**Hand-over note: single-phase control isolation transformer**

The customer builds machine control cabinets. The control circuits must be isolated from the site's 110 V supply, so each cabinet needs an open-frame isolation transformer. Planned volume is 10,000 a year.

**Electrical**
- Supply 105, 110 or 115 V, 50 or 60 Hz, chosen at the terminals.
- Output 110 V, 1000 VA continuous: 105 to 115 V at full load, at most 121 V unloaded.
- When contactors pull in: 2500 VA briefly at power factor 0.5, with the output staying above 104.5 V.
- At most 70 W of heat. Air inside the cabinet reaches 40 °C and there is no fan.
- 4 kV test between input and output, with at least 5 mm creepage.
- The customer supplies the enclosure and the breaker. The unit need not survive a short circuit alone.

**Fitting**
- It bolts to existing vertical plates with M6 holes on 124 x 131 mm. Holes may be 2 mm out along the 131 direction.
- Room: 170 x 170 mm on the plate, 160 mm off it. Mass at most 15 kg, for one fitter.
- Cabinets ship with the unit fitted: 5 g along each axis.

**Connections**
- The fitter drives all screws straight towards the plate.
- Supply and load wires up to 4 mm², tightened to 0.5 Nm with a 0.6 x 3.5 screwdriver (IEC 60947-7-1).
- Some cabinets take the output through 6.3 x 0.8 push-on receptacles (IEC 61210). The earth lead always has one. They are pushed on and pulled off with up to 80 N.
- Supply and load sides must be told apart at a glance, and every terminal numbered.
- Live terminal metal must be shielded from fingers. Plastics near it must be rated V-0.

---

**What the contactors ask of the windings**

Full load is 1000 / 110 = 9.1 A out. With about 67 W lost, the input draws 9.7 A at 110 V and 10.2 A at 105 V. The harder case is pull-in: 2500 VA is 22.7 A, mostly reactive, so leakage between the windings counts as well as copper resistance.

Two windings side by side on a split bobbin would be easy to insulate. In this coil space, though, their leakage would be about 1 Ω, and 22.7 A x 1 x 0.87 loses 20 V. Concentric windings come to about 0.1 Ω, so the secondary goes over the primary and the insulation has to be built up between them.

**A stacked core instead of a ring**

A toroid would be lighter. It has no joint in its iron, so it draws a fiercer switch-on surge. Every turn must also be threaded through the ring, and it needs a separate carrier for terminals and fixings. An E and I core takes a coil wound beforehand, which suits 10,000 a year.

The core is EI 150: 150 x 125 mm, with a 50 mm tongue and a 91 mm stack. At 95 % iron fill the tongue has 43.2 cm². With 84 turns on 110 V, each turn takes 1.31 V, so the flux density is 1.31 / (4.44 x 50 x 0.00432) = 1.37 T. At 60 Hz it is lower.

A 70 mm stack with the same turns would run at 1.77 T, which is saturated. Adding turns to cure that needs nine layers of wire and leaves under 1.5 mm beside the coil.

The sheets are M400-50A, stamped, all stacked one way and welded. Interleaving them would shrink the joint gap, but it means feeding sheets through the coil from both sides. The I pack simply butts on top and is welded at the two outer limbs. The price is more magnetising current.

**Seven layers of one wire**

Both windings use 2.12 mm wire, 2.22 mm over the enamel. The primary has 88 turns in four layers, tapped at 80 and 84, for 115.2, 104.8 and 110 V. The secondary has 87 turns in three layers. That gives 110 x 87 / 84 = 113.9 V unloaded.

The two windings in use take about 61 m of wire, or 0.4 Ω hot. Full load drops 9.1 x 0.4 = 3.6 V, which leaves 110 V. Copper loss is about 34 W. A 1.8 mm wire would raise it to 47 W and break the 70 W limit once the iron's share is added.

The wrapped coil clears each outer limb by 5.2 mm.

**Keeping input and output apart**

A 0.5 mm barrier of insulating tape covers the full 68.8 mm winding height. The primary stops 5 mm short of each end and the secondary 1 mm, with margin tape filling both. The path round the barrier's edge is therefore 6 mm. A wider secondary margin won't fit: 29 turns wind up as a helix 30 wires high, 66.6 mm of the 66.8 available. That is too little for wire tolerance: the wire needs a thinner enamel, and a trial winding must prove the fit.

The margins are snipped where leads pass, and past a supply lead only the secondary's 1 mm would be left. So the supply leads run in a silicone-coated glass sleeve of the 7 kV grade, chosen to hold the 4 kV by itself. It starts inside the winding, behind the 5 mm margin, so the path from its end to the secondary is again 5 + 1 = 6 mm. It is 3.9 mm across, and the comb slots are 4.2 mm wide to let it through. The load leads have plain glass sleeves, because the primary's 5 mm margin stays whole beside them. Resin fills the gaps.

**Terminals in the space beside the yoke**

Bought terminal blocks on top of the core would stand about 45 mm above its 131 mm, over the 160 mm limit. So the bobbin carries a rail in front of the I pack, and purpose-made housings snap onto it. The highest point is then 143 mm off the plate. The leads rise through a comb at the same 7.5 mm pitch as the terminals.

The supply housing is orange with four poles, and the load housing is grey with two. Each terminal has a moulded marker with its number, 1 to 6. The numbers are lasered on in place, so one moulding serves all six. The load housing is 10 mm deeper, to hold two shafts with 6.3 x 0.8 blades between clamps and rail. Each blade tip lies 5.3 mm below the top. Covers clip over the solder joints from the front.

**A clamp that closes its force in metal**

The M3 screw stands on a fixed brass bar and draws a steel cage upward, squeezing the wire against the bar's underside. At 0.5 Nm the force is about 0.5 / (0.2 x 0.003) = 830 N. A screw threaded into plastic would creep loose under that. Here the loop runs through screw, bar, wire and cage only.

The cage opens 3.5 mm for a wire of about 2.8 mm and closes in seven turns. Its two lapped roof ends give 2 mm of thread. Turned back too far, the screw idles on a plain pilot under four moulded pips and stays in the housing.

**Foot and earth**

Bolting brackets through the core's corner holes would add long bolts and loose parts. One 2 mm galvanised foot, welded along the core's lower edges, does the job. Its slots are 7 x 13 mm, long in the 131 direction. A driver reaches the M6 screws straight past the coil, 9.5 mm from screw centre to rail.

The earth blade is a bent steel tab welded to the I pack. The core welds carry earth on to the foot.

**How the pieces are made**

- **Core, foot, tab, cages and bars** are stamped. Each is one thickness, with bend radii to suit.
- **Bobbin, housings, covers and markers** are injection moulded, with 0.5° draft on their long faces and pockets open to one side. The bobbin is PA6-GF30 V0, because it carries the hot coil; the rest are PA6 V0, the markers in a grade that a laser can mark.
- **Windings and tapes** are wound directly on the bobbin.
- **Screws** are cold headed. Wire, sleeve, tape and resin are bought.

**Order of assembly**

1. Set the E pack on the foot and weld it.
2. Wind the coil on its bobbin and lower it over the tongue.
3. Close with the I pack, which already carries the earth tab, and weld.
4. Cap the earth blade, impregnate and bake; then strip the lead ends.
5. Snap on the loaded terminal housings. They come after the resin so that the clamps stay free. A laser then numbers the six markers in one pass.
6. Click each lead into its fork, solder it from the front, clip on the covers and stick on the label.

**Check against the brief**

- **Supply taps:** met, at 104.8, 110 and 115.2 V.
- **Output voltage:** 113.9 V unloaded, met (limit 121 V). About 110 V at full load by calculation, to be tested hot.
- **Pull-in:** 22.7 x (0.4 x 0.5 + 0.1 x 0.87) is about 6.5 V, leaving 107 V. To be tested.
- **Heat:** not shown. Copper takes 34 W, and 9.9 kg of core at about 3.3 W/kg, M400-50A's limit at 1.37 T, another 33 W. Stamping and welds add to these 67 W, so the core needs a lower-loss sheet: M330-50A would save about 6 W. Loss and temperature at 40 °C are to be tested.
- **Isolation:** creepage met, with 6 mm at the margins and along the supply leads' sleeves, and 5 mm past the load leads. That last is the bare limit, so the primary's margins must grow by the tape's tolerance; its 51 mm of wire leaves room. The snipped places rely on sleeve and resin, so these and the 4 kV are to be tested.
- **Size:** met, 150 x 153.5 x 143 mm over foot, housings and markers, in 170 x 170 x 160 mm.
- **Mass:** met, about 12.9 kg of 15 kg.
- **Fixing holes:** met. An M6 screw can shift 3.5 mm either way along the slot.
- **5 g:** the foot sees under 90 MPa from 633 N. DX51D has no guaranteed yield strength, so the order must ask for at least 140 MPa. Welds and resin are to be tested.
- **Clamps:** the wire size fits. The screw's slot is 0.7 mm wide, because 0.6 mm would leave the screwdriver's blade no play. The 0.5 Nm is missed as drawn: 830 N bends the cage's 1 mm floor at about 580 MPa (830 x 5 / 8 over 0.9 mm³), and soft DC01 yields below 280 MPa. The model has no hardening yet. The cage needs it, or a thicker strip, and then the 0.5 Nm is to be tested.
- **Push-on blades:** sizes met. The 80 N pull is to be tested on the earth tab's welds and on the output blades, which rely on barbs and one small ledge, and whose housing hangs on two snap hooks. The 80 N push rests on the output blades' staked shoulders and is to be tested too.
- **Telling terminals apart:** met, by colour for the supply and load sides and by the lasered numbers 1 to 6 for the terminals.
- **Finger protection:** to be tested with a standard finger.
- **V-0:** met by the plastic grades.
- **Screw access:** met. All face away from the plate, in 4.2 mm wells for the 3.5 mm blade or with their centres 9.5 mm from the rail.

Some trade-offs remain. Unused taps stay live. The switch-on surge has not been worked out, so the customer's breaker must be a transformer type. After a short circuit, only that breaker saves the unit. Before release the surge has to be worked out, and the customer given a breaker rating that rides it out and trips on a short circuit.

design.py (build123d, millimetres) builds the pieces and their assembly, and ends with product, the parts list, where each made piece names the folder of its shop programs. Its other words: bodies: what moves as one, the first standing still; joins: how the copies of a body hold; joints: a tree, each at 0 in the pose drawn; stops: copies that meet at the end of a range; couples: gears, screws, belts and cables; order: each copy with the way it comes from, and how far; show: about six seconds of the product at work; in_place: wound, tied or threaded where it sits; yearly: how many are made in a year; spec: the ratings, loads, sizes and flows of such a product; tools: tool points with their payload; harnesses: wires and cables with their ends, holds and runs, cut to length.

FILE: design.py
"""Single-phase control and isolating transformer, 1000 VA, 110 V +-5 % to 110 V."""
from math import radians, tan

from build123d import *


DRAFT = 0.5
SLOPE = tan(radians(DRAFT))

# Core
CORE_W, STACK, CORE_HOLE = 150, 91, 8
TONGUE, LIMB, WINDOW = CORE_W / 3, CORE_W / 6, CORE_W / 2
LABEL_W, LABEL_L, LABEL_R, LABEL_T = 88, 38, 2, 0.2

# Foot
FOOT_T, FOOT_R, FOOT_L, FOOT_CORNER = 2, 2, 151, 1.5
SEAT_W, SEAT_Y, RISE, RAMP, EAR_Y = 144, 48, 4, 45, 55
RAMP_Y = SEAT_Y + RISE / tan(radians(RAMP))
FIX_X, FIX_Y, FIX_W, FIX_L = 124, 131, 7, 13  # slots for M6
VENT_X, VENT_W, VENT_L = 53, 12, 14

# Blades: push-on tab 6.3 x 0.8, IEC 61210
BLADE_W, BLADE_L, BLADE_TIP, BEVEL, DETENT, DETENT_AT = 6.3, 8, 0.9, 10, 1.65, 4.5
STRIP_T, STRIP_R = 0.8, 0.8
EARTH_W, EARTH_L, EARTH_H, EARTH_X, EARTH_IN = 8, 9, 10.5, -63.5, 1
DIMPLE_D, DIMPLE_H, DIMPLES = 1.2, 0.3, [(1.8, 5.8), (-1.8, 5.8), (0, 3.35)]

# Bobbin, about its middle: EI 150 bobbin
BOBBIN_H, TONGUE_PLAY, STACK_PLAY = 74.4, 0.6, 0.9
TUBE_X, TUBE_Y, TUBE_R, BORE_LEAD = 27.4, 48, 2.3, 0.8
FLANGE_X, FLANGE_Y, FLANGE_T, FLANGE_R = 49.7, 74.5, 2.8, 10
PITCH, COMB_SLOTS, COMB_W = 7.5, 8, 4.2  # a supply lead's coated sleeve is 3.9 across
RAIL_W, RAIL_H, RAIL_FACE, RAIL_PLATE, RAIL_CELLS, RIB = 105, 22, 10.5, 1.5, 14, 1.6
RAIL_BACK, RAIL_Y = TUBE_Y - RIB, TUBE_Y + 4.8
CATCH, CATCH_W, CATCH_H = 0.8, 2.6, 2.4

# Coil, from the tube outward: four layers of primary take 9.0, three of secondary 6.8, a sleeved lead 3.9 (supply) or 2.9 (load)
PRIMARY_BUILD, TAP_BUILD, TAP_R = 9.4, 13.2, 17
COIL_BUILD, END_BUILD, END_SAG, COIL_R = 17, 22, 6, 21
BARRIER_T, WRAP_T, PRIMARY_MARGIN, SECONDARY_MARGIN = 0.5, 0.4, 5, 1  # the margins add up to the creepage
COIL_H = BOBBIN_H - 2 * FLANGE_T
PRIMARY_H, SECONDARY_H = COIL_H - 2 * PRIMARY_MARGIN, COIL_H - 2 * SECONDARY_MARGIN
VOLTS, HZ, PRIMARY_AMPS, SECONDARY_AMPS = 110, 50, 9.6, 9.1
WIRE, TAPS, SECONDARY_TURNS = 2.12, (80, 84, 88), 87

# Terminal pole for 4 mm2, about the point where the screw stands on the bar
SCREW_D, SCREW_PITCH, SCREW_L, PILOT_D, PILOT_L = 3, 0.5, 7.9, 2.3, 1.8
HEAD_D, HEAD_H, DRIVE_W, DRIVE_H = 4, 1.7, 0.7, 0.8  # for a 0.6 x 3.5 blade, ISO 2380
CAGE_W, CAGE_L, CAGE_T, CAGE_R, CAGE_GAP, OPENING, OVERRUN = 6, 5.4, 1, 0.5, 0.2, 3.5, 0.75
APRON_W, APRON_H, APRON_Y = 2.8, 4, -4.3
BAR_W, LEG_Y, RIDGE_L, RIDGE_W, RIDGE_H, RIDGE_Y = 3.8, 4.2, 2.2, 1, 0.2, 1.4
FLOOR, ROOF = -STRIP_T - RIDGE_H - OPENING, OVERRUN + 2 * (CAGE_GAP + CAGE_T)
FORK_W, FORK_Y, FORK_Z, PRONG_L = 5, -1.5, -16, 2.8
GRIP_W, GRIP_Z, GRIP_H, GRIP_TIGHT, BARB, TEETH = 5.8, -2.8, 3, 0.4, 0.3, 3
ARM_X, ARM_Z, ARM_H, JOGGLE, JOGGLE_Z, STEM_W, STOP_Y = 2.5, -9.4, 4, 60, -7, 7.3, 6.5
STAKE_W, STAKE_H, BLADE_X = 10, 0.8, 0.4  # a receptacle's rolled side takes the wider gap
GRIP_END, BLADE_Z, LEG_X = GRIP_Z - GRIP_H, GRIP_Z + STAKE_H + BLADE_L, (BAR_W - GRIP_W) / 2

# Terminal housings and their covers, in the same frame
IN_POLES, IN_X, IN_BACK, IN_HOOK = 4, -2 * PITCH, 7, 2.2
OUT_POLES, OUT_X, OUT_BACK, OUT_HOOK = 2, 3 * PITCH, 17, 3
FRONT, TOP, BROW, SEAM, BOTTOM, SKIRT, END_WALL, SKIRT_STEP = -8.2, 11.3, 8.7, -8, -16, -20.5, 0.4, 0.1
MOUTH_W, MOUTH_TOP, MOUTH_LOW, DRIVER_D = 5, 0.6, -7, 4.2
CEILING, PLAY, PIP, PIP_R, PIP_Z = 6.9, 0.3, 0.25, 0.7, 10.7
SHAFT_W, SHAFT_L, SHAFT_Y = 5.9, 10.5, 11.5
HOOK_Z, HOOK_GAP = -3.5, RAIL_PLATE + 0.05
HOOK_W, HOOK_L, EYE_W, EYE_H = 5.6, 13, CATCH_W + 0.4, CATCH_H + 0.2
EYE_Z = HOOK_Z - RAIL_FACE - 0.1
COVER_T, BAY_W, SILL_Z = 1.2, 6.6, -12.3
CLIP_X, CLIP_T, CLIP_TOP, CLIP_LOW, CLIP_Y, CLIP_BARB = 2.45, 0.8, -9, -11.3, -2.95, 0.45
MARKER_W, MARKER_L, MARKER_T, MARKER_Y = 7.1, 4.6, 0.9, -5
PEG_W, PEG_L, PEG_H, PEG_RIB, PEG_TIGHT = 4.4, 1.8, 2.5, 0.6, 0.3

# Levels in the product
CORE_Z = FOOT_T + RISE
JOINT_Z = CORE_Z + LIMB + WINDOW
CORE_TOP = JOINT_Z + LIMB
COIL_Z = CORE_Z + LIMB + BOBBIN_H / 2
BAR_Z = COIL_Z + BOBBIN_H / 2 + RAIL_H - HOOK_Z


def row(count):
    """Places at the terminal pitch, about the middle."""
    return [(i - (count - 1) / 2) * PITCH for i in range(count)]


def both_sides(half):
    """A symmetric outline from its right half."""
    return half + [(-u, *rest) for u, *rest in reversed(half) if u]


def outline(corners, plane=Plane.XY):
    """A sketch through corners (u, v) or (u, v, radius)."""
    with BuildSketch(plane) as sketch:
        with BuildLine():
            Polyline([c[:2] for c in corners], close=True)
        make_face()
        for u, v, radius in (c for c in corners if len(c) == 3):
            fillet(sketch.vertices().sort_by_distance((u, v, 0))[0], radius)
    return sketch.sketch


def bent(middle, plane, thickness=STRIP_T, radius=STRIP_R):
    """The section of a bent strip, from the corners of its middle line."""
    with BuildSketch(plane) as section:
        with BuildLine():
            FilletPolyline(middle, radius=radius + thickness / 2)
        trace(line_width=thickness)
    return section.sketch


def pad(width, y0, y1, z0, z1, xs=(0,), taper=DRAFT, mode=Mode.ADD):
    """Rectangular pads or pockets that start at z0 and narrow toward z1."""
    with BuildSketch(Plane((0, (y0 + y1) / 2, z0), (1, 0, 0), (0, 0, z1 - z0))) as sketch:
        with Locations([(x, 0) for x in xs]):
            Rectangle(width, abs(y1 - y0))
    extrude(sketch.sketch, abs(z1 - z0), taper=taper, mode=mode)


def blade(u, tip):
    """Corners of a push-on blade, from its right root over the tip to its left root."""
    half = [(BLADE_W / 2, tip - BLADE_L), (BLADE_W / 2, tip - BLADE_TIP), (BLADE_W / 2 - BLADE_TIP, tip)]
    return [(u + du, v) for du, v in both_sides(half)]


def bevels(u, tip, plane):
    """What is coined off both faces of a blade's tip, seen from its edge."""
    half, depth = STRIP_T / 2, BLADE_TIP * tan(radians(BEVEL))
    corners = both_sides([(half - depth, tip), (half, tip - BLADE_TIP), (half, tip + 1)])
    return outline([(u + du, v) for du, v in corners], plane)


def make_e_pack():
    with BuildPart() as pack:
        with BuildSketch(Plane.XZ):
            Rectangle(CORE_W, LIMB + WINDOW, align=(Align.CENTER, Align.MIN))
            with Locations((0, LIMB + WINDOW / 2)), GridLocations(TONGUE + LIMB, 0, 2, 1):
                Rectangle(LIMB, WINDOW, mode=Mode.SUBTRACT)
            with Locations((0, LIMB / 2)), GridLocations(CORE_W - LIMB, 0, 2, 1):
                Circle(CORE_HOLE / 2, mode=Mode.SUBTRACT)
        extrude(amount=STACK / 2, both=True)
    return pack.part


def make_i_pack():
    with BuildPart() as pack:
        with BuildSketch(Plane.XZ), Locations((0, LIMB / 2)):
            Rectangle(CORE_W, LIMB)
            with GridLocations(CORE_W - LIMB, 0, 2, 1):
                Circle(CORE_HOLE / 2, mode=Mode.SUBTRACT)
        extrude(amount=STACK / 2, both=True)
    return pack.part


def foot_face(level):
    """Half of the foot's underside (level 0) or top (level FOOT_T) in section, from the seat outward."""
    shift = (FOOT_T - level) * tan(radians(RAMP / 2))
    return [(SEAT_Y - shift, RISE + level, FOOT_R + level), (RAMP_Y - shift, level, FOOT_R + FOOT_T - level), (FOOT_L / 2, level)]


def foot_plan(grow=0):
    """Corners of the foot from above; in the flat, the flanges lie further out by grow."""
    ear = [(SEAT_W / 2, EAR_Y + grow, 1), (CORE_W / 2, EAR_Y + grow, 1), (CORE_W / 2, FOOT_L / 2 + grow, FOOT_CORNER)]
    return both_sides([(x, -y, r) for x, y, r in reversed(ear)] + ear)


def make_foot():
    section = foot_face(0) + foot_face(FOOT_T)[::-1]
    with BuildPart() as foot:
        extrude(outline(both_sides(section), Plane.YZ), CORE_W / 2, both=True)
        extrude(outline(foot_plan()), CORE_Z, both=True, mode=Mode.INTERSECT)
        with BuildSketch():
            with GridLocations(FIX_X, FIX_Y, 2, 2):
                SlotOverall(FIX_L, FIX_W, rotation=90)
            with GridLocations(VENT_X, 2 * EAR_Y - VENT_L, 2, 2):
                RectangleRounded(VENT_W, VENT_L, 1)
        extrude(amount=CORE_Z, mode=Mode.SUBTRACT)
    return foot.part


def make_earth_tab():
    """A weld tab on three projections; the one next to the bend takes the pull of the receptacle."""
    half = STRIP_T / 2
    base = both_sides([(-EARTH_W / 2, EARTH_H - BLADE_L), (-EARTH_W / 2, 0)])
    dimple, hanging = (DIMPLE_D / 2, DIMPLE_D / 2 + DIMPLE_H, DIMPLE_H), (Align.CENTER, Align.CENTER, Align.MAX)
    with BuildPart() as tab:
        extrude(bent([(EARTH_L, half), (half, half), (half, EARTH_H)], Plane.YZ), EARTH_W / 2, both=True)
        extrude(outline(base + blade(0, EARTH_H), Plane.XZ), EARTH_L, both=True, mode=Mode.INTERSECT)
        extrude(bevels(half, EARTH_H, Plane.YZ), EARTH_W, both=True, mode=Mode.SUBTRACT)
        with Locations(Plane.XZ), Locations((0, EARTH_H - DETENT_AT)):
            Hole(DETENT / 2)
        with Locations(DIMPLES):
            with Locations((0, 0, STRIP_T)):
                Cone(*dimple, align=hanging, mode=Mode.SUBTRACT)
            Cone(*dimple, align=hanging)
    return tab.part


def make_label():
    with BuildPart() as label:
        with BuildSketch():
            RectangleRounded(LABEL_W, LABEL_L, LABEL_R)
        extrude(amount=LABEL_T)
    return label.part


def drafted_plan(x, y, radius):
    """A rounded rectangle whose sides fall away from the bobbin's parting line."""
    return outline(both_sides([(x - y * SLOPE, -y, radius), (x, 0), (x - y * SLOPE, y, radius)]))


def flange(comb):
    """A bobbin flange with its outer face on z = 0."""
    section = [(0, -FLANGE_T), (FLANGE_Y, FLANGE_Y * SLOPE - FLANGE_T, 0.6),
               (FLANGE_Y, (RAIL_BACK - FLANGE_Y) * SLOPE, 0.6), (RAIL_BACK, 0)]
    mouth = COMB_W / 2 + (FLANGE_Y - TUBE_Y) * SLOPE
    slot = outline(both_sides([(COMB_W / 2, TUBE_Y + 0.5), (mouth, FLANGE_Y)]))
    with BuildPart() as plate:
        with BuildSketch() as plan:
            add(drafted_plan(FLANGE_X, FLANGE_Y, FLANGE_R))
            if comb:
                with GridLocations(PITCH, 0, COMB_SLOTS, 1), PolarLocations(0, 2):
                    add(slot, mode=Mode.SUBTRACT)
                fillet([v for v in plan.vertices() if abs(v.Y) > FLANGE_Y - 1 and abs(v.X) < COMB_SLOTS * PITCH / 2], 1.3)
        extrude(amount=FLANGE_T, both=True)
        extrude(outline(both_sides(section), Plane.YZ), RAIL_W / 2, both=True, mode=Mode.INTERSECT)
    return plate.part


def rib(side):
    """A rib under the rail, from its side view."""
    with BuildPart() as web:
        plan = [(RIB / 2, RAIL_BACK), (RIB / 2 - (FLANGE_Y - RAIL_BACK) * SLOPE, FLANGE_Y)]
        extrude(outline(both_sides(plan)), RAIL_H, both=True)
        extrude(outline(side, Plane.YZ), RIB, both=True, mode=Mode.INTERSECT)
    return web.part


def rail():
    """A terminal rail: a row of cells for the housings' hooks, on a ribbed wall."""
    under, edge, root = RAIL_H - RAIL_FACE, RAIL_Y - 1, -0.5
    end = (RAIL_W - RIB) / 2
    back = [(edge, under), (RAIL_BACK, under), (RAIL_BACK, root)]
    post = rib(back + [(edge, root)])
    gusset = rib(back + [(FLANGE_Y - 2, root), (edge, 2.2, 6)])
    ribs, cells = row(RAIL_CELLS - 1), row(RAIL_CELLS)
    with BuildPart() as part:
        pad(RAIL_W, RAIL_BACK, RAIL_Y, under, RAIL_H)
        fillet(part.edges().group_by(Axis.Z)[-1].filter_by(Axis.Y), 1)
        cell = (TUBE_Y, RAIL_Y - RAIL_PLATE, RAIL_H, under - 1)
        pad(PITCH - RIB, *cell, cells[1:-1], mode=Mode.SUBTRACT)
        pad(PITCH - 2 * RIB, *cell, (cells[0], cells[-1]), mode=Mode.SUBTRACT)
        face = RAIL_Y - RAIL_PLATE
        ramp = [(face + 0.1, under), (face + 0.1, under + CATCH_H), (face - CATCH, under + 0.5), (face - CATCH, under)]
        for x in cells[1:-1]:  # catches for the hooks' eyes
            extrude(outline(ramp, Plane.YZ.offset(x)), CATCH_W / 2, both=True)
        wall = [(RAIL_BACK - (under - root) * SLOPE, root), (TUBE_Y, root), (TUBE_Y, under), (RAIL_BACK, under)]
        extrude(outline(wall, Plane.YZ), RAIL_W / 2, both=True)
        with Locations([(x, 0) for x in (-end, ribs[0], ribs[-1], end)]):
            add(post)
        with Locations([(x, 0) for x in ribs[1:-1]]):
            add(gusset)
        pad(PITCH - 1, TUBE_Y, TUBE_Y + 2.5, root, 1, (cells[0], cells[-1]), taper=0)  # sills of the end cells
    return part.part


def bobbin_bore(lead_in=0):
    """Half of the bore, from its waist up to its mouth."""
    flare = BOBBIN_H / 2 * SLOPE
    x, y = (TONGUE + TONGUE_PLAY) / 2 + flare, (STACK + STACK_PLAY) / 2 + flare
    with BuildPart() as bore:
        pad(2 * x, -y, y, BOBBIN_H / 2, 0)
        if lead_in:
            pad(2 * (x + lead_in), -y - lead_in, y + lead_in, BOBBIN_H / 2, BOBBIN_H / 2 - 2 * lead_in, taper=45)
    return bore.part


def make_bobbin():
    with BuildPart() as bobbin:
        extrude(drafted_plan(TUBE_X, TUBE_Y, TUBE_R), BOBBIN_H / 2 - 1, both=True)
        with Locations(Location((0, 0, -BOBBIN_H / 2), (180, 0, 0))):
            add(flange(comb=False))
        with Locations((0, 0, BOBBIN_H / 2)):
            add(flange(comb=True))
            with PolarLocations(0, 2):
                add(rail())
        add(bobbin_bore(), mode=Mode.SUBTRACT)
        add(bobbin_bore(BORE_LEAD), rotation=(180, 0, 0), mode=Mode.SUBTRACT)
    return bobbin.part


def primary_plan(tape=0):
    """The primary with so much tape on it. In front it bulges over the tap leads; beside them the secondary's inner lead lies on the tape."""
    x, y, radius = (size + PRIMARY_BUILD for size in (TUBE_X, TUBE_Y, TUBE_R))
    bulge = [(-x, -TUBE_Y - TAP_BUILD, TAP_R), (IN_X + PITCH, -TUBE_Y - TAP_BUILD, TAP_R), (OUT_X - PITCH, -y, TAP_R)]
    with BuildSketch() as sketch:
        add(outline(bulge + [(x, -y, radius), (x, y, radius), (-x, y, radius)]))
        if tape:
            offset(amount=tape)
    return sketch.sketch


def secondary_plan(tape=0):
    """The secondary with so much tape on it; its ends bow out."""
    x, y, sag = TUBE_X + COIL_BUILD, TUBE_Y + END_BUILD, END_SAG
    with BuildSketch() as sketch:
        with BuildLine():
            for s in (1, -1):
                ThreePointArc((s * x, s * (y - sag)), (0, s * y), (-s * x, s * (y - sag)))
                Line((s * x, sag - y), (s * x, y - sag))
        make_face()
        fillet(sketch.vertices(), COIL_R)
        if tape:
            offset(amount=tape)
    return sketch.sketch


def layer(inside, outside, height):
    with BuildPart() as ring:
        with BuildSketch(Plane.XY.offset(-height / 2)):
            add(outside)
            add(inside, mode=Mode.SUBTRACT)
        extrude(amount=height)
    return ring.part


def make_primary(height=PRIMARY_H):
    return layer(drafted_plan(TUBE_X, TUBE_Y, TUBE_R), primary_plan(), height)


def make_barrier():
    return layer(primary_plan(), primary_plan(BARRIER_T), COIL_H)


def make_secondary(height=SECONDARY_H):
    return layer(primary_plan(BARRIER_T), secondary_plan(), height)


def make_wrap():
    return layer(secondary_plan(), secondary_plan(WRAP_T), COIL_H)


def margin(ring, former, x, poles):
    """Margin tape, wound up with the layers beside it and snipped where a lead passes."""
    with BuildPart() as tape:
        add(ring)
        pad(COMB_W, -FLANGE_Y, -former - 0.5, -COIL_H, COIL_H, [x + dx for dx in row(poles)], taper=0, mode=Mode.SUBTRACT)
    return tape.part


def make_primary_margin():
    return margin(make_primary(PRIMARY_MARGIN), TUBE_Y, IN_X, IN_POLES)


def make_secondary_margin():
    return margin(make_secondary(SECONDARY_MARGIN), TUBE_Y + PRIMARY_BUILD + BARRIER_T, OUT_X, OUT_POLES)


def make_screw():
    """Turned on past open, the thread runs out of the cage and the plain pilot idles in it."""
    shank, pilot, head, top = SCREW_D / 2, PILOT_D / 2, HEAD_D / 2, SCREW_L + HEAD_H
    with BuildPart() as screw:
        revolve(outline([(0, 0), (pilot, 0), (pilot, PILOT_L - shank + pilot), (shank, PILOT_L), (shank, SCREW_L),
                         (head, SCREW_L, 0.1), (head, top, 0.3), (0, top)], Plane.XZ))
        with Locations((0, 0, top)):
            Box(HEAD_D + 1, DRIVE_W, 2 * DRIVE_H, mode=Mode.SUBTRACT)
    return screw.part


def cage_line():
    """The middle line of the cage's strip, from the upper roof round the floor to the lower roof."""
    x, floor, upper, lower = (CAGE_W - CAGE_T) / 2, FLOOR - CAGE_T / 2, ROOF - CAGE_T / 2, OVERRUN + CAGE_GAP + CAGE_T / 2
    return [(CAGE_W / 2, upper), (-x, upper), (-x, floor), (x, floor), (x, lower), (CAGE_T + 0.15 - CAGE_W / 2, lower)]


def apron_line():
    y, floor = APRON_Y + CAGE_T / 2, FLOOR - CAGE_T / 2
    return [(0, floor), (y, floor), (y, FLOOR - APRON_H)]


def make_cage():
    """A folded strip that lifts the wire against the bar. The screw runs in both its ends; the apron shuts the way under it."""
    with BuildPart() as cage:
        extrude(bent(cage_line(), Plane.XZ, CAGE_T, CAGE_R), CAGE_L / 2, both=True)
        extrude(bent(apron_line(), Plane.YZ, CAGE_T, CAGE_R), APRON_W / 2, both=True)
        Cylinder(SCREW_D / 2, 2 * ROOF, mode=Mode.SUBTRACT)
    return cage.part


def teeth(width):
    """Corners of the barbs that bite into the housing, up the right edge of a strip."""
    x, step = width / 2, GRIP_H / TEETH
    levels = [GRIP_END + i * step for i in range(TEETH)]
    return [corner for z in levels for corner in ((x, z), (x, z + step / 2), (x - BARB, z + step))]


def shoulders(tip):
    """Corners of a bar from its right shoulder over the tongue to its left one."""
    return both_sides(teeth(GRIP_W) + [(BAR_W / 2, GRIP_Z), (BAR_W / 2, tip)])


def fork(u):
    """Corners of the solder fork from above, from the left edge of a leg at u to its right one; the wire clicks in between the prongs."""
    end, seat, root = FORK_Y - PRONG_L, WIRE / 2 + 0.05, LEG_Y - 2 * STRIP_R
    prong = [(FORK_W / 2, root - 1.6), (FORK_W / 2, end, 0.4), (seat + 0.2, end), (seat - 0.1, end + 0.8), (seat, FORK_Y - 0.5),
             (seat, FORK_Y + seat, 1)]
    return [(u - BAR_W / 2, root), *both_sides(prong)[::-1], (u + BAR_W / 2, root)]


def bar(u):
    """A current bar: a ridged tongue through the cage, a leg at u that stops the wire, and a solder fork below the housing."""
    y, half = LEG_Y + STRIP_T / 2, STRIP_T / 2
    left, right, root = u - BAR_W / 2, u + BAR_W / 2, fork(u)[0][1]
    middle = [(-CAGE_L / 2, -half), (y, -half), (y, FORK_Z + half), (root, FORK_Z + half)]
    leg = [(left, GRIP_END - 0.5), (left, FORK_Z), (right, FORK_Z), (right, GRIP_END - 0.5)]
    with BuildPart() as strip:
        extrude(bent(middle, Plane.YZ), PITCH, both=True)
        extrude(outline(shoulders(0) + leg, Plane.XZ), PITCH, both=True, mode=Mode.INTERSECT)
        extrude(outline(fork(u), Plane.XY.offset(FORK_Z + half)), half, both=True)
        for at in (-RIDGE_Y, RIDGE_Y):
            ridge = (RIDGE_L + 2 * RIDGE_H, at - RIDGE_W / 2 - RIDGE_H, at + RIDGE_W / 2 + RIDGE_H)
            pad(*ridge, -STRIP_T, -STRIP_T - RIDGE_H, taper=45)
            pad(*ridge, 0, -RIDGE_H, taper=45, mode=Mode.SUBTRACT)
    return strip.part


def stem_line():
    """The middle line of the output bar's stem, which steps over from the arm to the blade."""
    rise = (ARM_X - BLADE_X) / tan(radians(JOGGLE))
    return [(ARM_X, ARM_Z), (ARM_X, JOGGLE_Z - rise), (BLADE_X, JOGGLE_Z), (BLADE_X, BLADE_Z)]


def stem(staked):
    """Corners of the stem and its blade, from the rear over the tip to the stop under the shaft's floor."""
    height = STAKE_H * (STAKE_W - BLADE_W) / (STEM_W - BLADE_W)
    lug = [(STEM_W / 2, GRIP_Z), (STAKE_W / 2, GRIP_Z), (STAKE_W / 2, GRIP_Z + STAKE_H)]
    shoulder = lug if staked else [(STEM_W / 2, GRIP_Z + height)]
    half = [(STEM_W / 2, GRIP_END), *shoulder, (BLADE_W / 2, shoulder[-1][1]), *blade(0, BLADE_Z)[1:3]]
    return [(SHAFT_Y + y, z) for y, z in both_sides(half)] + [(STOP_Y, GRIP_END)]


def make_input_bar():
    return bar(0)


def make_output_bar(staked=True):
    """Once it is in the housing, the blade's shoulders are staked down over the shaft's floor, to take the push of a receptacle."""
    y, rear = LEG_Y + STRIP_T / 2, SHAFT_Y + STEM_W / 2
    with BuildPart() as strip:
        extrude(bent(stem_line(), Plane.XZ), OUT_BACK, both=True)
        extrude(outline([(STOP_Y, ARM_Z), (rear, ARM_Z)] + stem(staked), Plane.YZ), PITCH, both=True, mode=Mode.INTERSECT)
        extrude(bevels(BLADE_X, BLADE_Z, Plane.XZ), OUT_BACK, both=True, mode=Mode.SUBTRACT)
        with Locations(Plane.YZ), Locations((SHAFT_Y, BLADE_Z - DETENT_AT)):
            Hole(DETENT / 2)
        extrude(bent([(0, y), (ARM_X, y), (ARM_X, rear)], Plane.XY.offset(ARM_Z - ARM_H / 2)), ARM_H / 2, both=True)
        add(bar(LEG_X))
    return strip.part


def pole_room(back):
    """The hollow of one pole, loaded from below."""
    flare = (CEILING - BOTTOM) * SLOPE
    wide, y = CAGE_W + 0.2 + 2 * flare, CAGE_L / 2 + 0.15 + flare
    slit = (LEG_Y - 0.2, LEG_Y + STRIP_T)
    with BuildPart() as room:
        pad(wide, -y, y, BOTTOM, CEILING)  # cage guide
        pad(APRON_W + 0.5, APRON_Y - PLAY, 0, BOTTOM, FLOOR + 0.1)  # way of the apron
        pad(wide, 0, back - 1.5, BOTTOM, GRIP_END)  # well of the leg
        pad(BAR_W + PLAY, 0, slit[1] + 0.1, GRIP_END, 3)  # way of the tongue
        if back > SHAFT_Y:
            pad(BAR_W, y + 0.4, slit[1], 3, BROW)  # coring before the shaft
        pad(GRIP_W - GRIP_TIGHT, *slit, GRIP_END, GRIP_Z, taper=0)  # seat of the barbs
    return room.part


def wire_entry():
    """A funnel whose lip stands just over the open cage's floor."""
    lip = FLOOR + 0.1
    with BuildPart() as funnel:
        with BuildSketch(Plane.XZ.offset(-FRONT)), Locations((0, (MOUTH_TOP + MOUTH_LOW) / 2)):
            Rectangle(MOUTH_W, MOUTH_TOP - MOUTH_LOW)
        with BuildSketch(Plane.XZ.offset(PLAY - APRON_Y)) as throat, Locations((0, (lip - STRIP_T) / 2)):
            Rectangle(BAR_W, -STRIP_T - lip)
        loft()
        extrude(throat.sketch, APRON_Y)
    return funnel.part


def screw_well():
    """Its floor takes the screwdriver's thrust, and four pips keep the idling screw from falling out."""
    shank, head, seat = (SCREW_D + PLAY) / 2, DRIVER_D / 2, SCREW_L - 0.1
    with BuildPart() as well:
        revolve(outline([(0, 0), (shank, 0), (shank, seat), (head, seat), (head, TOP), (0, TOP)], Plane.XZ))
        with Locations((0, 0, PIP_Z)), PolarLocations(head + PIP_R - PIP, 4, 45):
            Sphere(PIP_R, mode=Mode.SUBTRACT)
    return well.part


def hook(back, thickness):
    """It reaches through a cell of the rail and its eye snaps over the catch; lifting the housing's front presses it further on."""
    y, tip, draft = back + HOOK_GAP, HOOK_Z - HOOK_L, HOOK_L * SLOPE
    side = [(y, HOOK_Z), (y + draft, tip + 1.6), (y + CATCH, tip), (y + 0.7 * thickness, tip), (y + thickness, HOOK_Z)]
    front = both_sides([(HOOK_W / 2 - draft, tip), (HOOK_W / 2, HOOK_Z)])
    with BuildPart() as arm:
        extrude(outline(side, Plane.YZ), HOOK_W, both=True)
        extrude(outline(front, Plane.XZ), 2 * y, both=True, mode=Mode.INTERSECT)
        pad(EYE_W, back, y + thickness, EYE_Z, EYE_Z + EYE_H, taper=0, mode=Mode.SUBTRACT)
    return arm.part


def underside(back):
    """A housing's lower edge in side view: the seam with its cover, then on to the rail's top."""
    return [(FRONT, SEAM), (LEG_Y + STRIP_T, BOTTOM), (back - (HOOK_Z - BOTTOM) * SLOPE, BOTTOM), (back, HOOK_Z)]


def sill_width(poles):
    return (poles - 1) * PITCH + BAY_W - 0.2


def housing(poles, back, thickness, rear):
    """A terminal housing whose back lies on the rail; thickness: of its hooks; rear: its side view from the hooks up to the top."""
    xs, width, heel = row(poles), poles * PITCH + 2 * (END_WALL - SKIRT_STEP), back + HOOK_GAP + thickness
    side = [(FRONT, BROW - 1), *underside(back), (heel, HOOK_Z), *rear, (FRONT + 1, TOP)]
    arm, hollows = hook(back, thickness), (pole_room(back), wire_entry(), screw_well())
    with BuildPart() as body:
        pad(width, FRONT, heel + 1, BOTTOM, TOP)
        extrude(outline(side, Plane.YZ), width, both=True, mode=Mode.INTERSECT)
        pad(sill_width(poles), FRONT + COVER_T + 0.05, 0, SEAM, SILL_Z)  # a sill with a window a pole for the cover's clips
        with BuildSketch(Plane.XZ.offset(-FRONT - COVER_T)), Locations([(x, (CLIP_TOP + CLIP_LOW) / 2) for x in xs]):
            Rectangle(2 * CLIP_X + 0.15, CLIP_TOP - CLIP_LOW + 0.15)
        extrude(amount=FRONT + COVER_T, taper=DRAFT, mode=Mode.SUBTRACT)
        with Locations([(x, 0, 0) for x in xs]):
            add(arm)
            for hollow in hollows:
                add(hollow, mode=Mode.SUBTRACT)
        socket = (PEG_W, MARKER_Y - PEG_L / 2, MARKER_Y + PEG_L / 2)
        pad(*socket, TOP, TOP - PEG_H, xs, taper=0, mode=Mode.SUBTRACT)
        pad(*socket, TOP - PEG_H, MOUTH_TOP + 1.4, xs, mode=Mode.SUBTRACT)
    return body.part


def pair_groove():
    """The groove down the front, between the input's two pairs of poles."""
    y = FRONT + 0.3
    side = [(FRONT, SKIRT), (y + (SEAM - SKIRT) * SLOPE, SKIRT), (y, SEAM), (y + (TOP - SEAM) * SLOPE, TOP), (FRONT, TOP)]
    extrude(outline(side, Plane.YZ), 0.5, both=True, mode=Mode.SUBTRACT)


def make_input_housing():
    with BuildPart() as body:
        add(housing(IN_POLES, IN_BACK, IN_HOOK, [(IN_BACK + HOOK_GAP + IN_HOOK - 0.1, 1), (3.5, 8.3), (3, TOP, 0.4)]))
        pad(EYE_W, IN_BACK, IN_BACK + RAIL_PLATE, HOOK_Z, 0.5, row(IN_POLES), mode=Mode.SUBTRACT)  # coring
        pair_groove()
    return body.part


def make_output_housing():
    heel, wall, ledge = OUT_BACK + HOOK_GAP + OUT_HOOK, OUT_BACK + 2, HOOK_Z + 2
    xs, half = row(OUT_POLES), STEM_W / 2 + 0.05
    gusset = [(heel, ledge), (wall - 0.5, ledge + 5), (wall - 0.5, ledge)]
    with BuildPart() as body:
        add(housing(OUT_POLES, OUT_BACK, OUT_HOOK, [(heel, ledge), (wall, ledge), (wall - 0.2, TOP, 0.4)]))
        extrude(outline(gusset, Plane.YZ), (PITCH + EYE_W) / 2, both=True)  # it backs the hooks' roots
        pad(SHAFT_W, SHAFT_Y - SHAFT_L / 2, SHAFT_Y + SHAFT_L / 2, TOP, GRIP_Z, xs, mode=Mode.SUBTRACT)
        seats = [x + BLADE_X for x in xs]  # for the blades' stems
        pad(1, SHAFT_Y - half, SHAFT_Y + half, GRIP_END, GRIP_Z, seats, taper=0, mode=Mode.SUBTRACT)
    return body.part


def sill_room(poles):
    """What a cover leaves free for the housing's sill."""
    with BuildPart() as room:
        pad(sill_width(poles) + PLAY, FRONT + COVER_T - 0.05, 0, SEAM, SILL_Z - 0.1)
    return room.part


def cover(poles):
    """The touch guard over the solder forks, a bay a pole; it is clipped on from the front after soldering."""
    xs, width, inside = row(poles), poles * PITCH + 2 * END_WALL, FRONT + COVER_T
    x, tip, flare = CLIP_X - CLIP_T, CLIP_Y + 1.5, (SILL_Z - 0.1 - SKIRT) * SLOPE
    clip = [(x, inside - 0.2), (CLIP_X, inside - 0.2), (CLIP_X, CLIP_Y), (CLIP_X + CLIP_BARB, CLIP_Y),
            (CLIP_X + CLIP_BARB, CLIP_Y + 0.3), (CLIP_X - 0.15, tip), (x, tip)]
    with BuildPart() as body:
        pad(width, FRONT, IN_BACK, SEAM, SKIRT)
        extrude(outline([(FRONT + 3, SKIRT), (FRONT, SKIRT), *underside(0)[:2]], Plane.YZ), width, both=True, mode=Mode.INTERSECT)
        pad(BAY_W + 2 * flare, inside - flare, IN_BACK, SKIRT, SEAM, xs, mode=Mode.SUBTRACT)
        add(sill_room(poles), mode=Mode.SUBTRACT)
        with BuildSketch(Plane.XY.offset(CLIP_LOW)):
            for at in xs:
                add(outline([(at + u, v) for u, v in clip]))
            mirror(about=Plane.YZ)
        extrude(amount=CLIP_TOP - CLIP_LOW, dir=(0, 0, 1))
    return body.part


def make_input_cover():
    with BuildPart() as body:
        add(cover(IN_POLES))
        pair_groove()
    return body.part


def make_output_cover():
    return cover(OUT_POLES)


def make_marker():
    with BuildPart() as marker:
        with BuildSketch():
            RectangleRounded(MARKER_W, MARKER_L, 0.5)
        extrude(amount=MARKER_T)
        fillet(marker.edges().group_by(Axis.Z)[-1], 0.3)
        pad(PEG_W - 0.2, 0.1 - PEG_L / 2, PEG_L / 2 - 0.1, 0, -PEG_H, taper=0)
        x = (PEG_W + PEG_TIGHT) / 2
        crush_ribs = both_sides([(x, 0), (x, 0.6 - PEG_H), (PEG_W / 2 - 0.1, -PEG_H)])
        extrude(outline(crush_ribs, Plane.XZ), PEG_RIB / 2, both=True)
    return marker.part


IN_AT, OUT_AT = (IN_X, -RAIL_Y - IN_BACK, BAR_Z), (OUT_X, -RAIL_Y - OUT_BACK, BAR_Z)
INPUTS = [(IN_X + x, *IN_AT[1:]) for x in row(IN_POLES)]
OUTPUTS = [(OUT_X + x, *OUT_AT[1:]) for x in row(OUT_POLES)]
POLES = INPUTS + OUTPUTS
PRIMARY_ENDS, SECONDARY_ENDS = ([(0, 0, COIL_Z + s * (COIL_H - m) / 2) for s in (-1, 1)] for m in (PRIMARY_MARGIN, SECONDARY_MARGIN))

if __name__ == "__main__":
    screw, cage, marker, input_bar, output_bar = make_screw(), make_cage(), make_marker(), make_input_bar(), make_output_bar()
    assembly = Compound(children=[
        Location((0, 0, 0)) * make_foot(),  # Foot-1
        Location((0, 0, CORE_Z)) * make_e_pack(),  # E pack-1
        Location((0, 0, JOINT_Z)) * make_i_pack(),  # I pack-1
        Location((EARTH_X, EARTH_IN - STACK / 2, CORE_TOP + DIMPLE_H)) * make_earth_tab(),  # Earth tab-1
        Location((0, 0, CORE_TOP)) * make_label(),  # Label-1
        Location((0, 0, COIL_Z)) * make_bobbin(),  # Bobbin-1
        Location((0, 0, COIL_Z)) * make_primary(),  # Primary winding-1
        *[Location(at) * make_primary_margin() for at in PRIMARY_ENDS],  # Primary margin
        Location((0, 0, COIL_Z)) * make_barrier(),  # Barrier-1
        Location((0, 0, COIL_Z)) * make_secondary(),  # Secondary winding-1
        *[Location(at) * make_secondary_margin() for at in SECONDARY_ENDS],  # Secondary margin
        Location((0, 0, COIL_Z)) * make_wrap(),  # Wrap-1
        Location(IN_AT) * make_input_housing(),  # Input housing-1
        Location(OUT_AT) * make_output_housing(),  # Output housing-1
        Location(IN_AT) * make_input_cover(),  # Input cover-1
        Location(OUT_AT) * make_output_cover(),  # Output cover-1
        *[Location(at) * input_bar for at in INPUTS],  # Input bar
        *[Location(at) * output_bar for at in OUTPUTS],  # Output bar
        *[Location(at) * cage for at in POLES],  # Cage
        *[Location(at) * screw for at in POLES],  # Screw
        *[Location((x, y + MARKER_Y, z + TOP)) * marker for x, y, z in POLES],  # Marker
    ])

NUMBERS = range(1, len(POLES) + 1)
BARS = [f"Input bar-{n + 1}" for n in range(IN_POLES)] + [f"Output bar-{n + 1}" for n in range(OUT_POLES)]
HOUSINGS = ["Input housing-1"] * IN_POLES + ["Output housing-1"] * OUT_POLES
BACK_TURN, TURN = (360 * travel / SCREW_PITCH for travel in (-OVERRUN, OPENING))
LAYERS = [("Primary margin-1", "Bobbin-1"), ("Primary margin-2", "Bobbin-1"), ("Primary winding-1", "Bobbin-1"),
          ("Barrier-1", "Primary winding-1"), ("Secondary margin-1", "Barrier-1"), ("Secondary margin-2", "Barrier-1"),
          ("Secondary winding-1", "Barrier-1"), ("Wrap-1", "Secondary winding-1")]
# Net, how far from the tube the lead leaves its layer, free length
LEADS = [("PRI 0V", 2.2, 20), ("PRI 105V", 10.7, 16.7), ("PRI 110V", 10.7, 16.7), ("PRI 115V", 8, 17.3),
         ("SEC 0V", 11.9, 17.3), ("SEC 110V", 16.8, 14.2)]


def made(folder, material, finish, **more):
    return {"folder": folder, "material": material, "finish": finish, **more}


def terminal(name):
    """Steps that load one housing."""
    steps = [{"put": [name]}]
    for n in (n for n in NUMBERS if HOUSINGS[n - 1] == name):
        steps += [{"group": f"clamp {n}", "steps": [{"put": [BARS[n - 1]]},
                                                    {"put": [f"Cage-{n}"], "from": [0, -1, 0], "travel": 10}]},
                  {"put": [f"@clamp {n}"], "from": [0, 0, -1], "travel": 35},
                  {"put": [f"Screw-{n}"], "from": [0, 0, 1], "travel": 15},
                  {"put": [f"Marker-{n}"], "from": [0, 0, 1], "travel": 6}]
    return [{"group": name[:-2], "steps": steps}, {"put": ["@" + name[:-2]], "from": [0, 0, 1], "travel": 25}]


def lead(n):
    """Winding wire in a glass sleeve, up through its comb slot; the bared end is clicked into the bar's fork and soldered.
    The supply leads' sleeve is silicone-coated, 7 kV grade, and starts inside the winding."""
    (x, y, z), (net, build, length) = POLES[n - 1], LEADS[n - 1]
    if n <= IN_POLES:
        winding, height, amps, sleeve = "Primary winding-1", PRIMARY_H, PRIMARY_AMPS, "coated glass sleeve black"
    else:
        winding, height, amps, sleeve = "Secondary winding-1", SECONDARY_H, SECONDARY_AMPS, "glass sleeve red"
    start, end = Vector(x, -TUBE_Y - build, COIL_Z + height / 2), Vector(x, y + FORK_Y, z + FORK_Z)
    knee = start + Vector(0, (end.Y - start.Y) / 4, 6)
    return {"name": f"Lead {net}", "after": "@" + HOUSINGS[n - 1][:-2],
            "ends": {"coil": {"on": winding, "by": "lead", "at": tuple(start), "out": tuple((knee - start).normalized())},
                     "fork": {"on": BARS[n - 1], "by": "solder", "at": tuple(end), "out": tuple((knee - end).normalized())}},
            "runs": [["coil", length, "fork"]],
            "wires": [[net, "coil.1", "fork.1", f"AWG12 enamelled in {sleeve}", amps]]}  # the gauge nearest to 2.12


product = {
    "name": "Control and isolating transformer 1000 VA",
    "yearly": 10000,
    "pieces": {
        "Foot": made("foot", "galvanised steel DX51D", "#939298 varnish"),
        "E pack": made("e_pack", "electrical steel M400-50A", "#8c8b92 varnish"),
        "I pack": made("i_pack", "electrical steel M400-50A", "#8c8b92 varnish"),
        "Earth tab": made("earth_tab", "steel DC01", "#b9b470 zinc steel"),  # half-hard strip, yellow passivated
        "Label": made("label", "polyester film", "white plastic"),
        "Bobbin": made("bobbin", "PA6-GF30 V0", "#dcdcd8 plastic"),
        "Primary winding": made("primary", "copper winding", "copper"),
        "Secondary winding": made("secondary", "copper winding", "copper"),
        "Primary margin": made("primary_margin", "insulation winding", "black plastic"),
        "Secondary margin": made("secondary_margin", "insulation winding", "black plastic"),
        "Barrier": made("barrier", "insulation winding", "black plastic"),
        "Wrap": made("wrap", "insulation winding", "#1c1c1e plastic"),
        "Input housing": made("input_housing", "PA6 V0", "#ee8f2e plastic"),
        "Output housing": made("output_housing", "PA6 V0", "#b6b6bd plastic"),
        "Input cover": made("input_cover", "PA6 V0", "#ee8f2e plastic"),
        "Output cover": made("output_cover", "PA6 V0", "#b6b6bd plastic"),
        "Input bar": made("input_bar", "brass C260", "tin"),
        "Output bar": made("output_bar", "brass C260", "tin", set=True),
        "Cage": made("cage", "steel DC01", "zinc steel", threads=[
            {"male": False, "d": SCREW_D, "pitch": SCREW_PITCH, "from": [0, 0, OVERRUN + CAGE_GAP], "to": [0, 0, ROOF]}]),
        "Screw": made("screw", "bolt steel 23MnB4", "zinc steel", threads=[
            {"male": True, "d": SCREW_D, "pitch": SCREW_PITCH, "from": [0, 0, PILOT_L], "to": [0, 0, SCREW_L - 1.5 * SCREW_PITCH]}]),
        "Marker": made("marker", "PA6 V0", "white plastic"),
    },
    "bodies": {"frame": ["Foot-1"], **{f"{kind.lower()} {n}": [f"{kind}-{n}"] for n in NUMBERS for kind in ("Screw", "Cage")}},
    "joins": [
        ["E pack-1", "Foot-1", "weld"],  # a TIG seam along each end of the seat
        ["I pack-1", "E pack-1", "weld"],  # TIG seams on the two outer faces only; the centre limb just butts
        ["Earth tab-1", "I pack-1", "weld"],  # resistance welded on its projections
        ["Label-1", "I pack-1", "glue"],
        ["Bobbin-1", "E pack-1", "glue"], *[[outer, inner, "glue"] for outer, inner in LAYERS],
        ["Input housing-1", "Bobbin-1", "snap"], ["Output housing-1", "Bobbin-1", "snap"],
        ["Input cover-1", "Input housing-1", "snap"], ["Output cover-1", "Output housing-1", "snap"],
        *[[copy, HOUSINGS[n - 1], "press"] for n in NUMBERS for copy in (BARS[n - 1], f"Marker-{n}")],  # barbs, crush ribs
        *[[copy, "Output housing-1", "stake"] for copy in BARS[IN_POLES:]],
        *[[f"Screw-{n}", HOUSINGS[n - 1], "snap"] for n in NUMBERS],  # captive under the pips, but free to turn
    ],
    "joints": [joint for n, at in zip(NUMBERS, POLES) for joint in (
        {"name": f"screw {n}", "type": "hinge", "on": "frame", "moves": f"screw {n}", "at": at, "axis": [0, 0, -1], "range": [BACK_TURN, TURN]},
        {"name": f"clamp {n}", "type": "slide", "on": "frame", "moves": f"cage {n}", "at": at, "axis": [0, 0, 1], "range": [-OVERRUN, OPENING]})],
    "couples": [{"follows": f"clamp {n}", "drive": f"screw {n}", "ratio": SCREW_PITCH / 360, "between": [f"Cage-{n}", f"Screw-{n}"]}
                for n in NUMBERS],
    "stops": [{"joint": f"clamp {n}", "at": at, "between": [f"Cage-{n}", BARS[n - 1]]} for n in NUMBERS for at in (-OVERRUN, OPENING)],
    "harnesses": [lead(n) for n in NUMBERS],
    "order": [
        {"put": ["Foot-1"]},
        {"put": ["E pack-1"], "from": [0, 0, 1], "travel": 20},
        {"group": "coil", "steps": [{"put": ["Bobbin-1"]}, *[{"put": [copy], "in_place": "wound"} for copy, _ in LAYERS]]},
        {"put": ["@coil"], "from": [0, 0, 1], "travel": 85},
        {"group": "yoke", "steps": [{"put": ["I pack-1"]}, {"put": ["Earth tab-1"], "from": [0, 0, 1], "travel": 10}]},
        {"put": ["@yoke"], "from": [0, 0, 1], "travel": 45},
        # The welded unit is impregnated and baked here, with a cap on the earth blade; then the lead ends are stripped.
        *terminal("Input housing-1"), *terminal("Output housing-1"),
        # A laser numbers the markers 1 to 6 here.
        {"put": ["Input cover-1", "Output cover-1"], "from": [0, -1, 0], "travel": 25},
        {"put": ["Label-1"], "from": [0, 0, 1], "travel": 20},
    ],
    "show": [{"move": {f"screw {n}": TURN for n in (1, 3)}, "seconds": 2},
             {"move": {f"screw {n}": TURN for n in (5, 6)}, "seconds": 2},
             {"move": {f"screw {n}": 0 for n in (1, 3, 5, 6)}, "seconds": 2}],
    "spec": {
        # Open frame and not short-circuit proof: the cabinet and its breaker protect it. ka is what a shorted secondary draws.
        "volts": VOLTS, "amps": SECONDARY_AMPS, "hz": HZ, "watts": 1000, "watts_lost": 60, "ka": 0.3, "cooling": "AN", "ip": 0,
        "size": [CORE_W, FOOT_L / 2 - OUT_AT[1] - FRONT, BAR_Z + TOP + MARKER_T],
        "grams": 12900,
        "mates": [["E pack-1", "EI core 150"], ["Bobbin-1", "EI bobbin 150"], ["Foot-1", f"holes {FIX_X}"],
                  *[[copy, "push-on tab 6.3 x 0.8"] for copy in ("Earth tab-1", *BARS[IN_POLES:])]],
        "swap": {"pull": [0, 0, 1], "grip": "E pack-1", "release": "four M6 screws", "live": False, "tools": True},
        "work": [{"drive": "screw 1", "by": "hand", "out": "clamp 1", "travel": OVERRUN + OPENING}],
        "loads": [{"joint": "screw 1", "newton_metres": 0.5}],  # M3 terminal, IEC 60947-7-1
    },
}
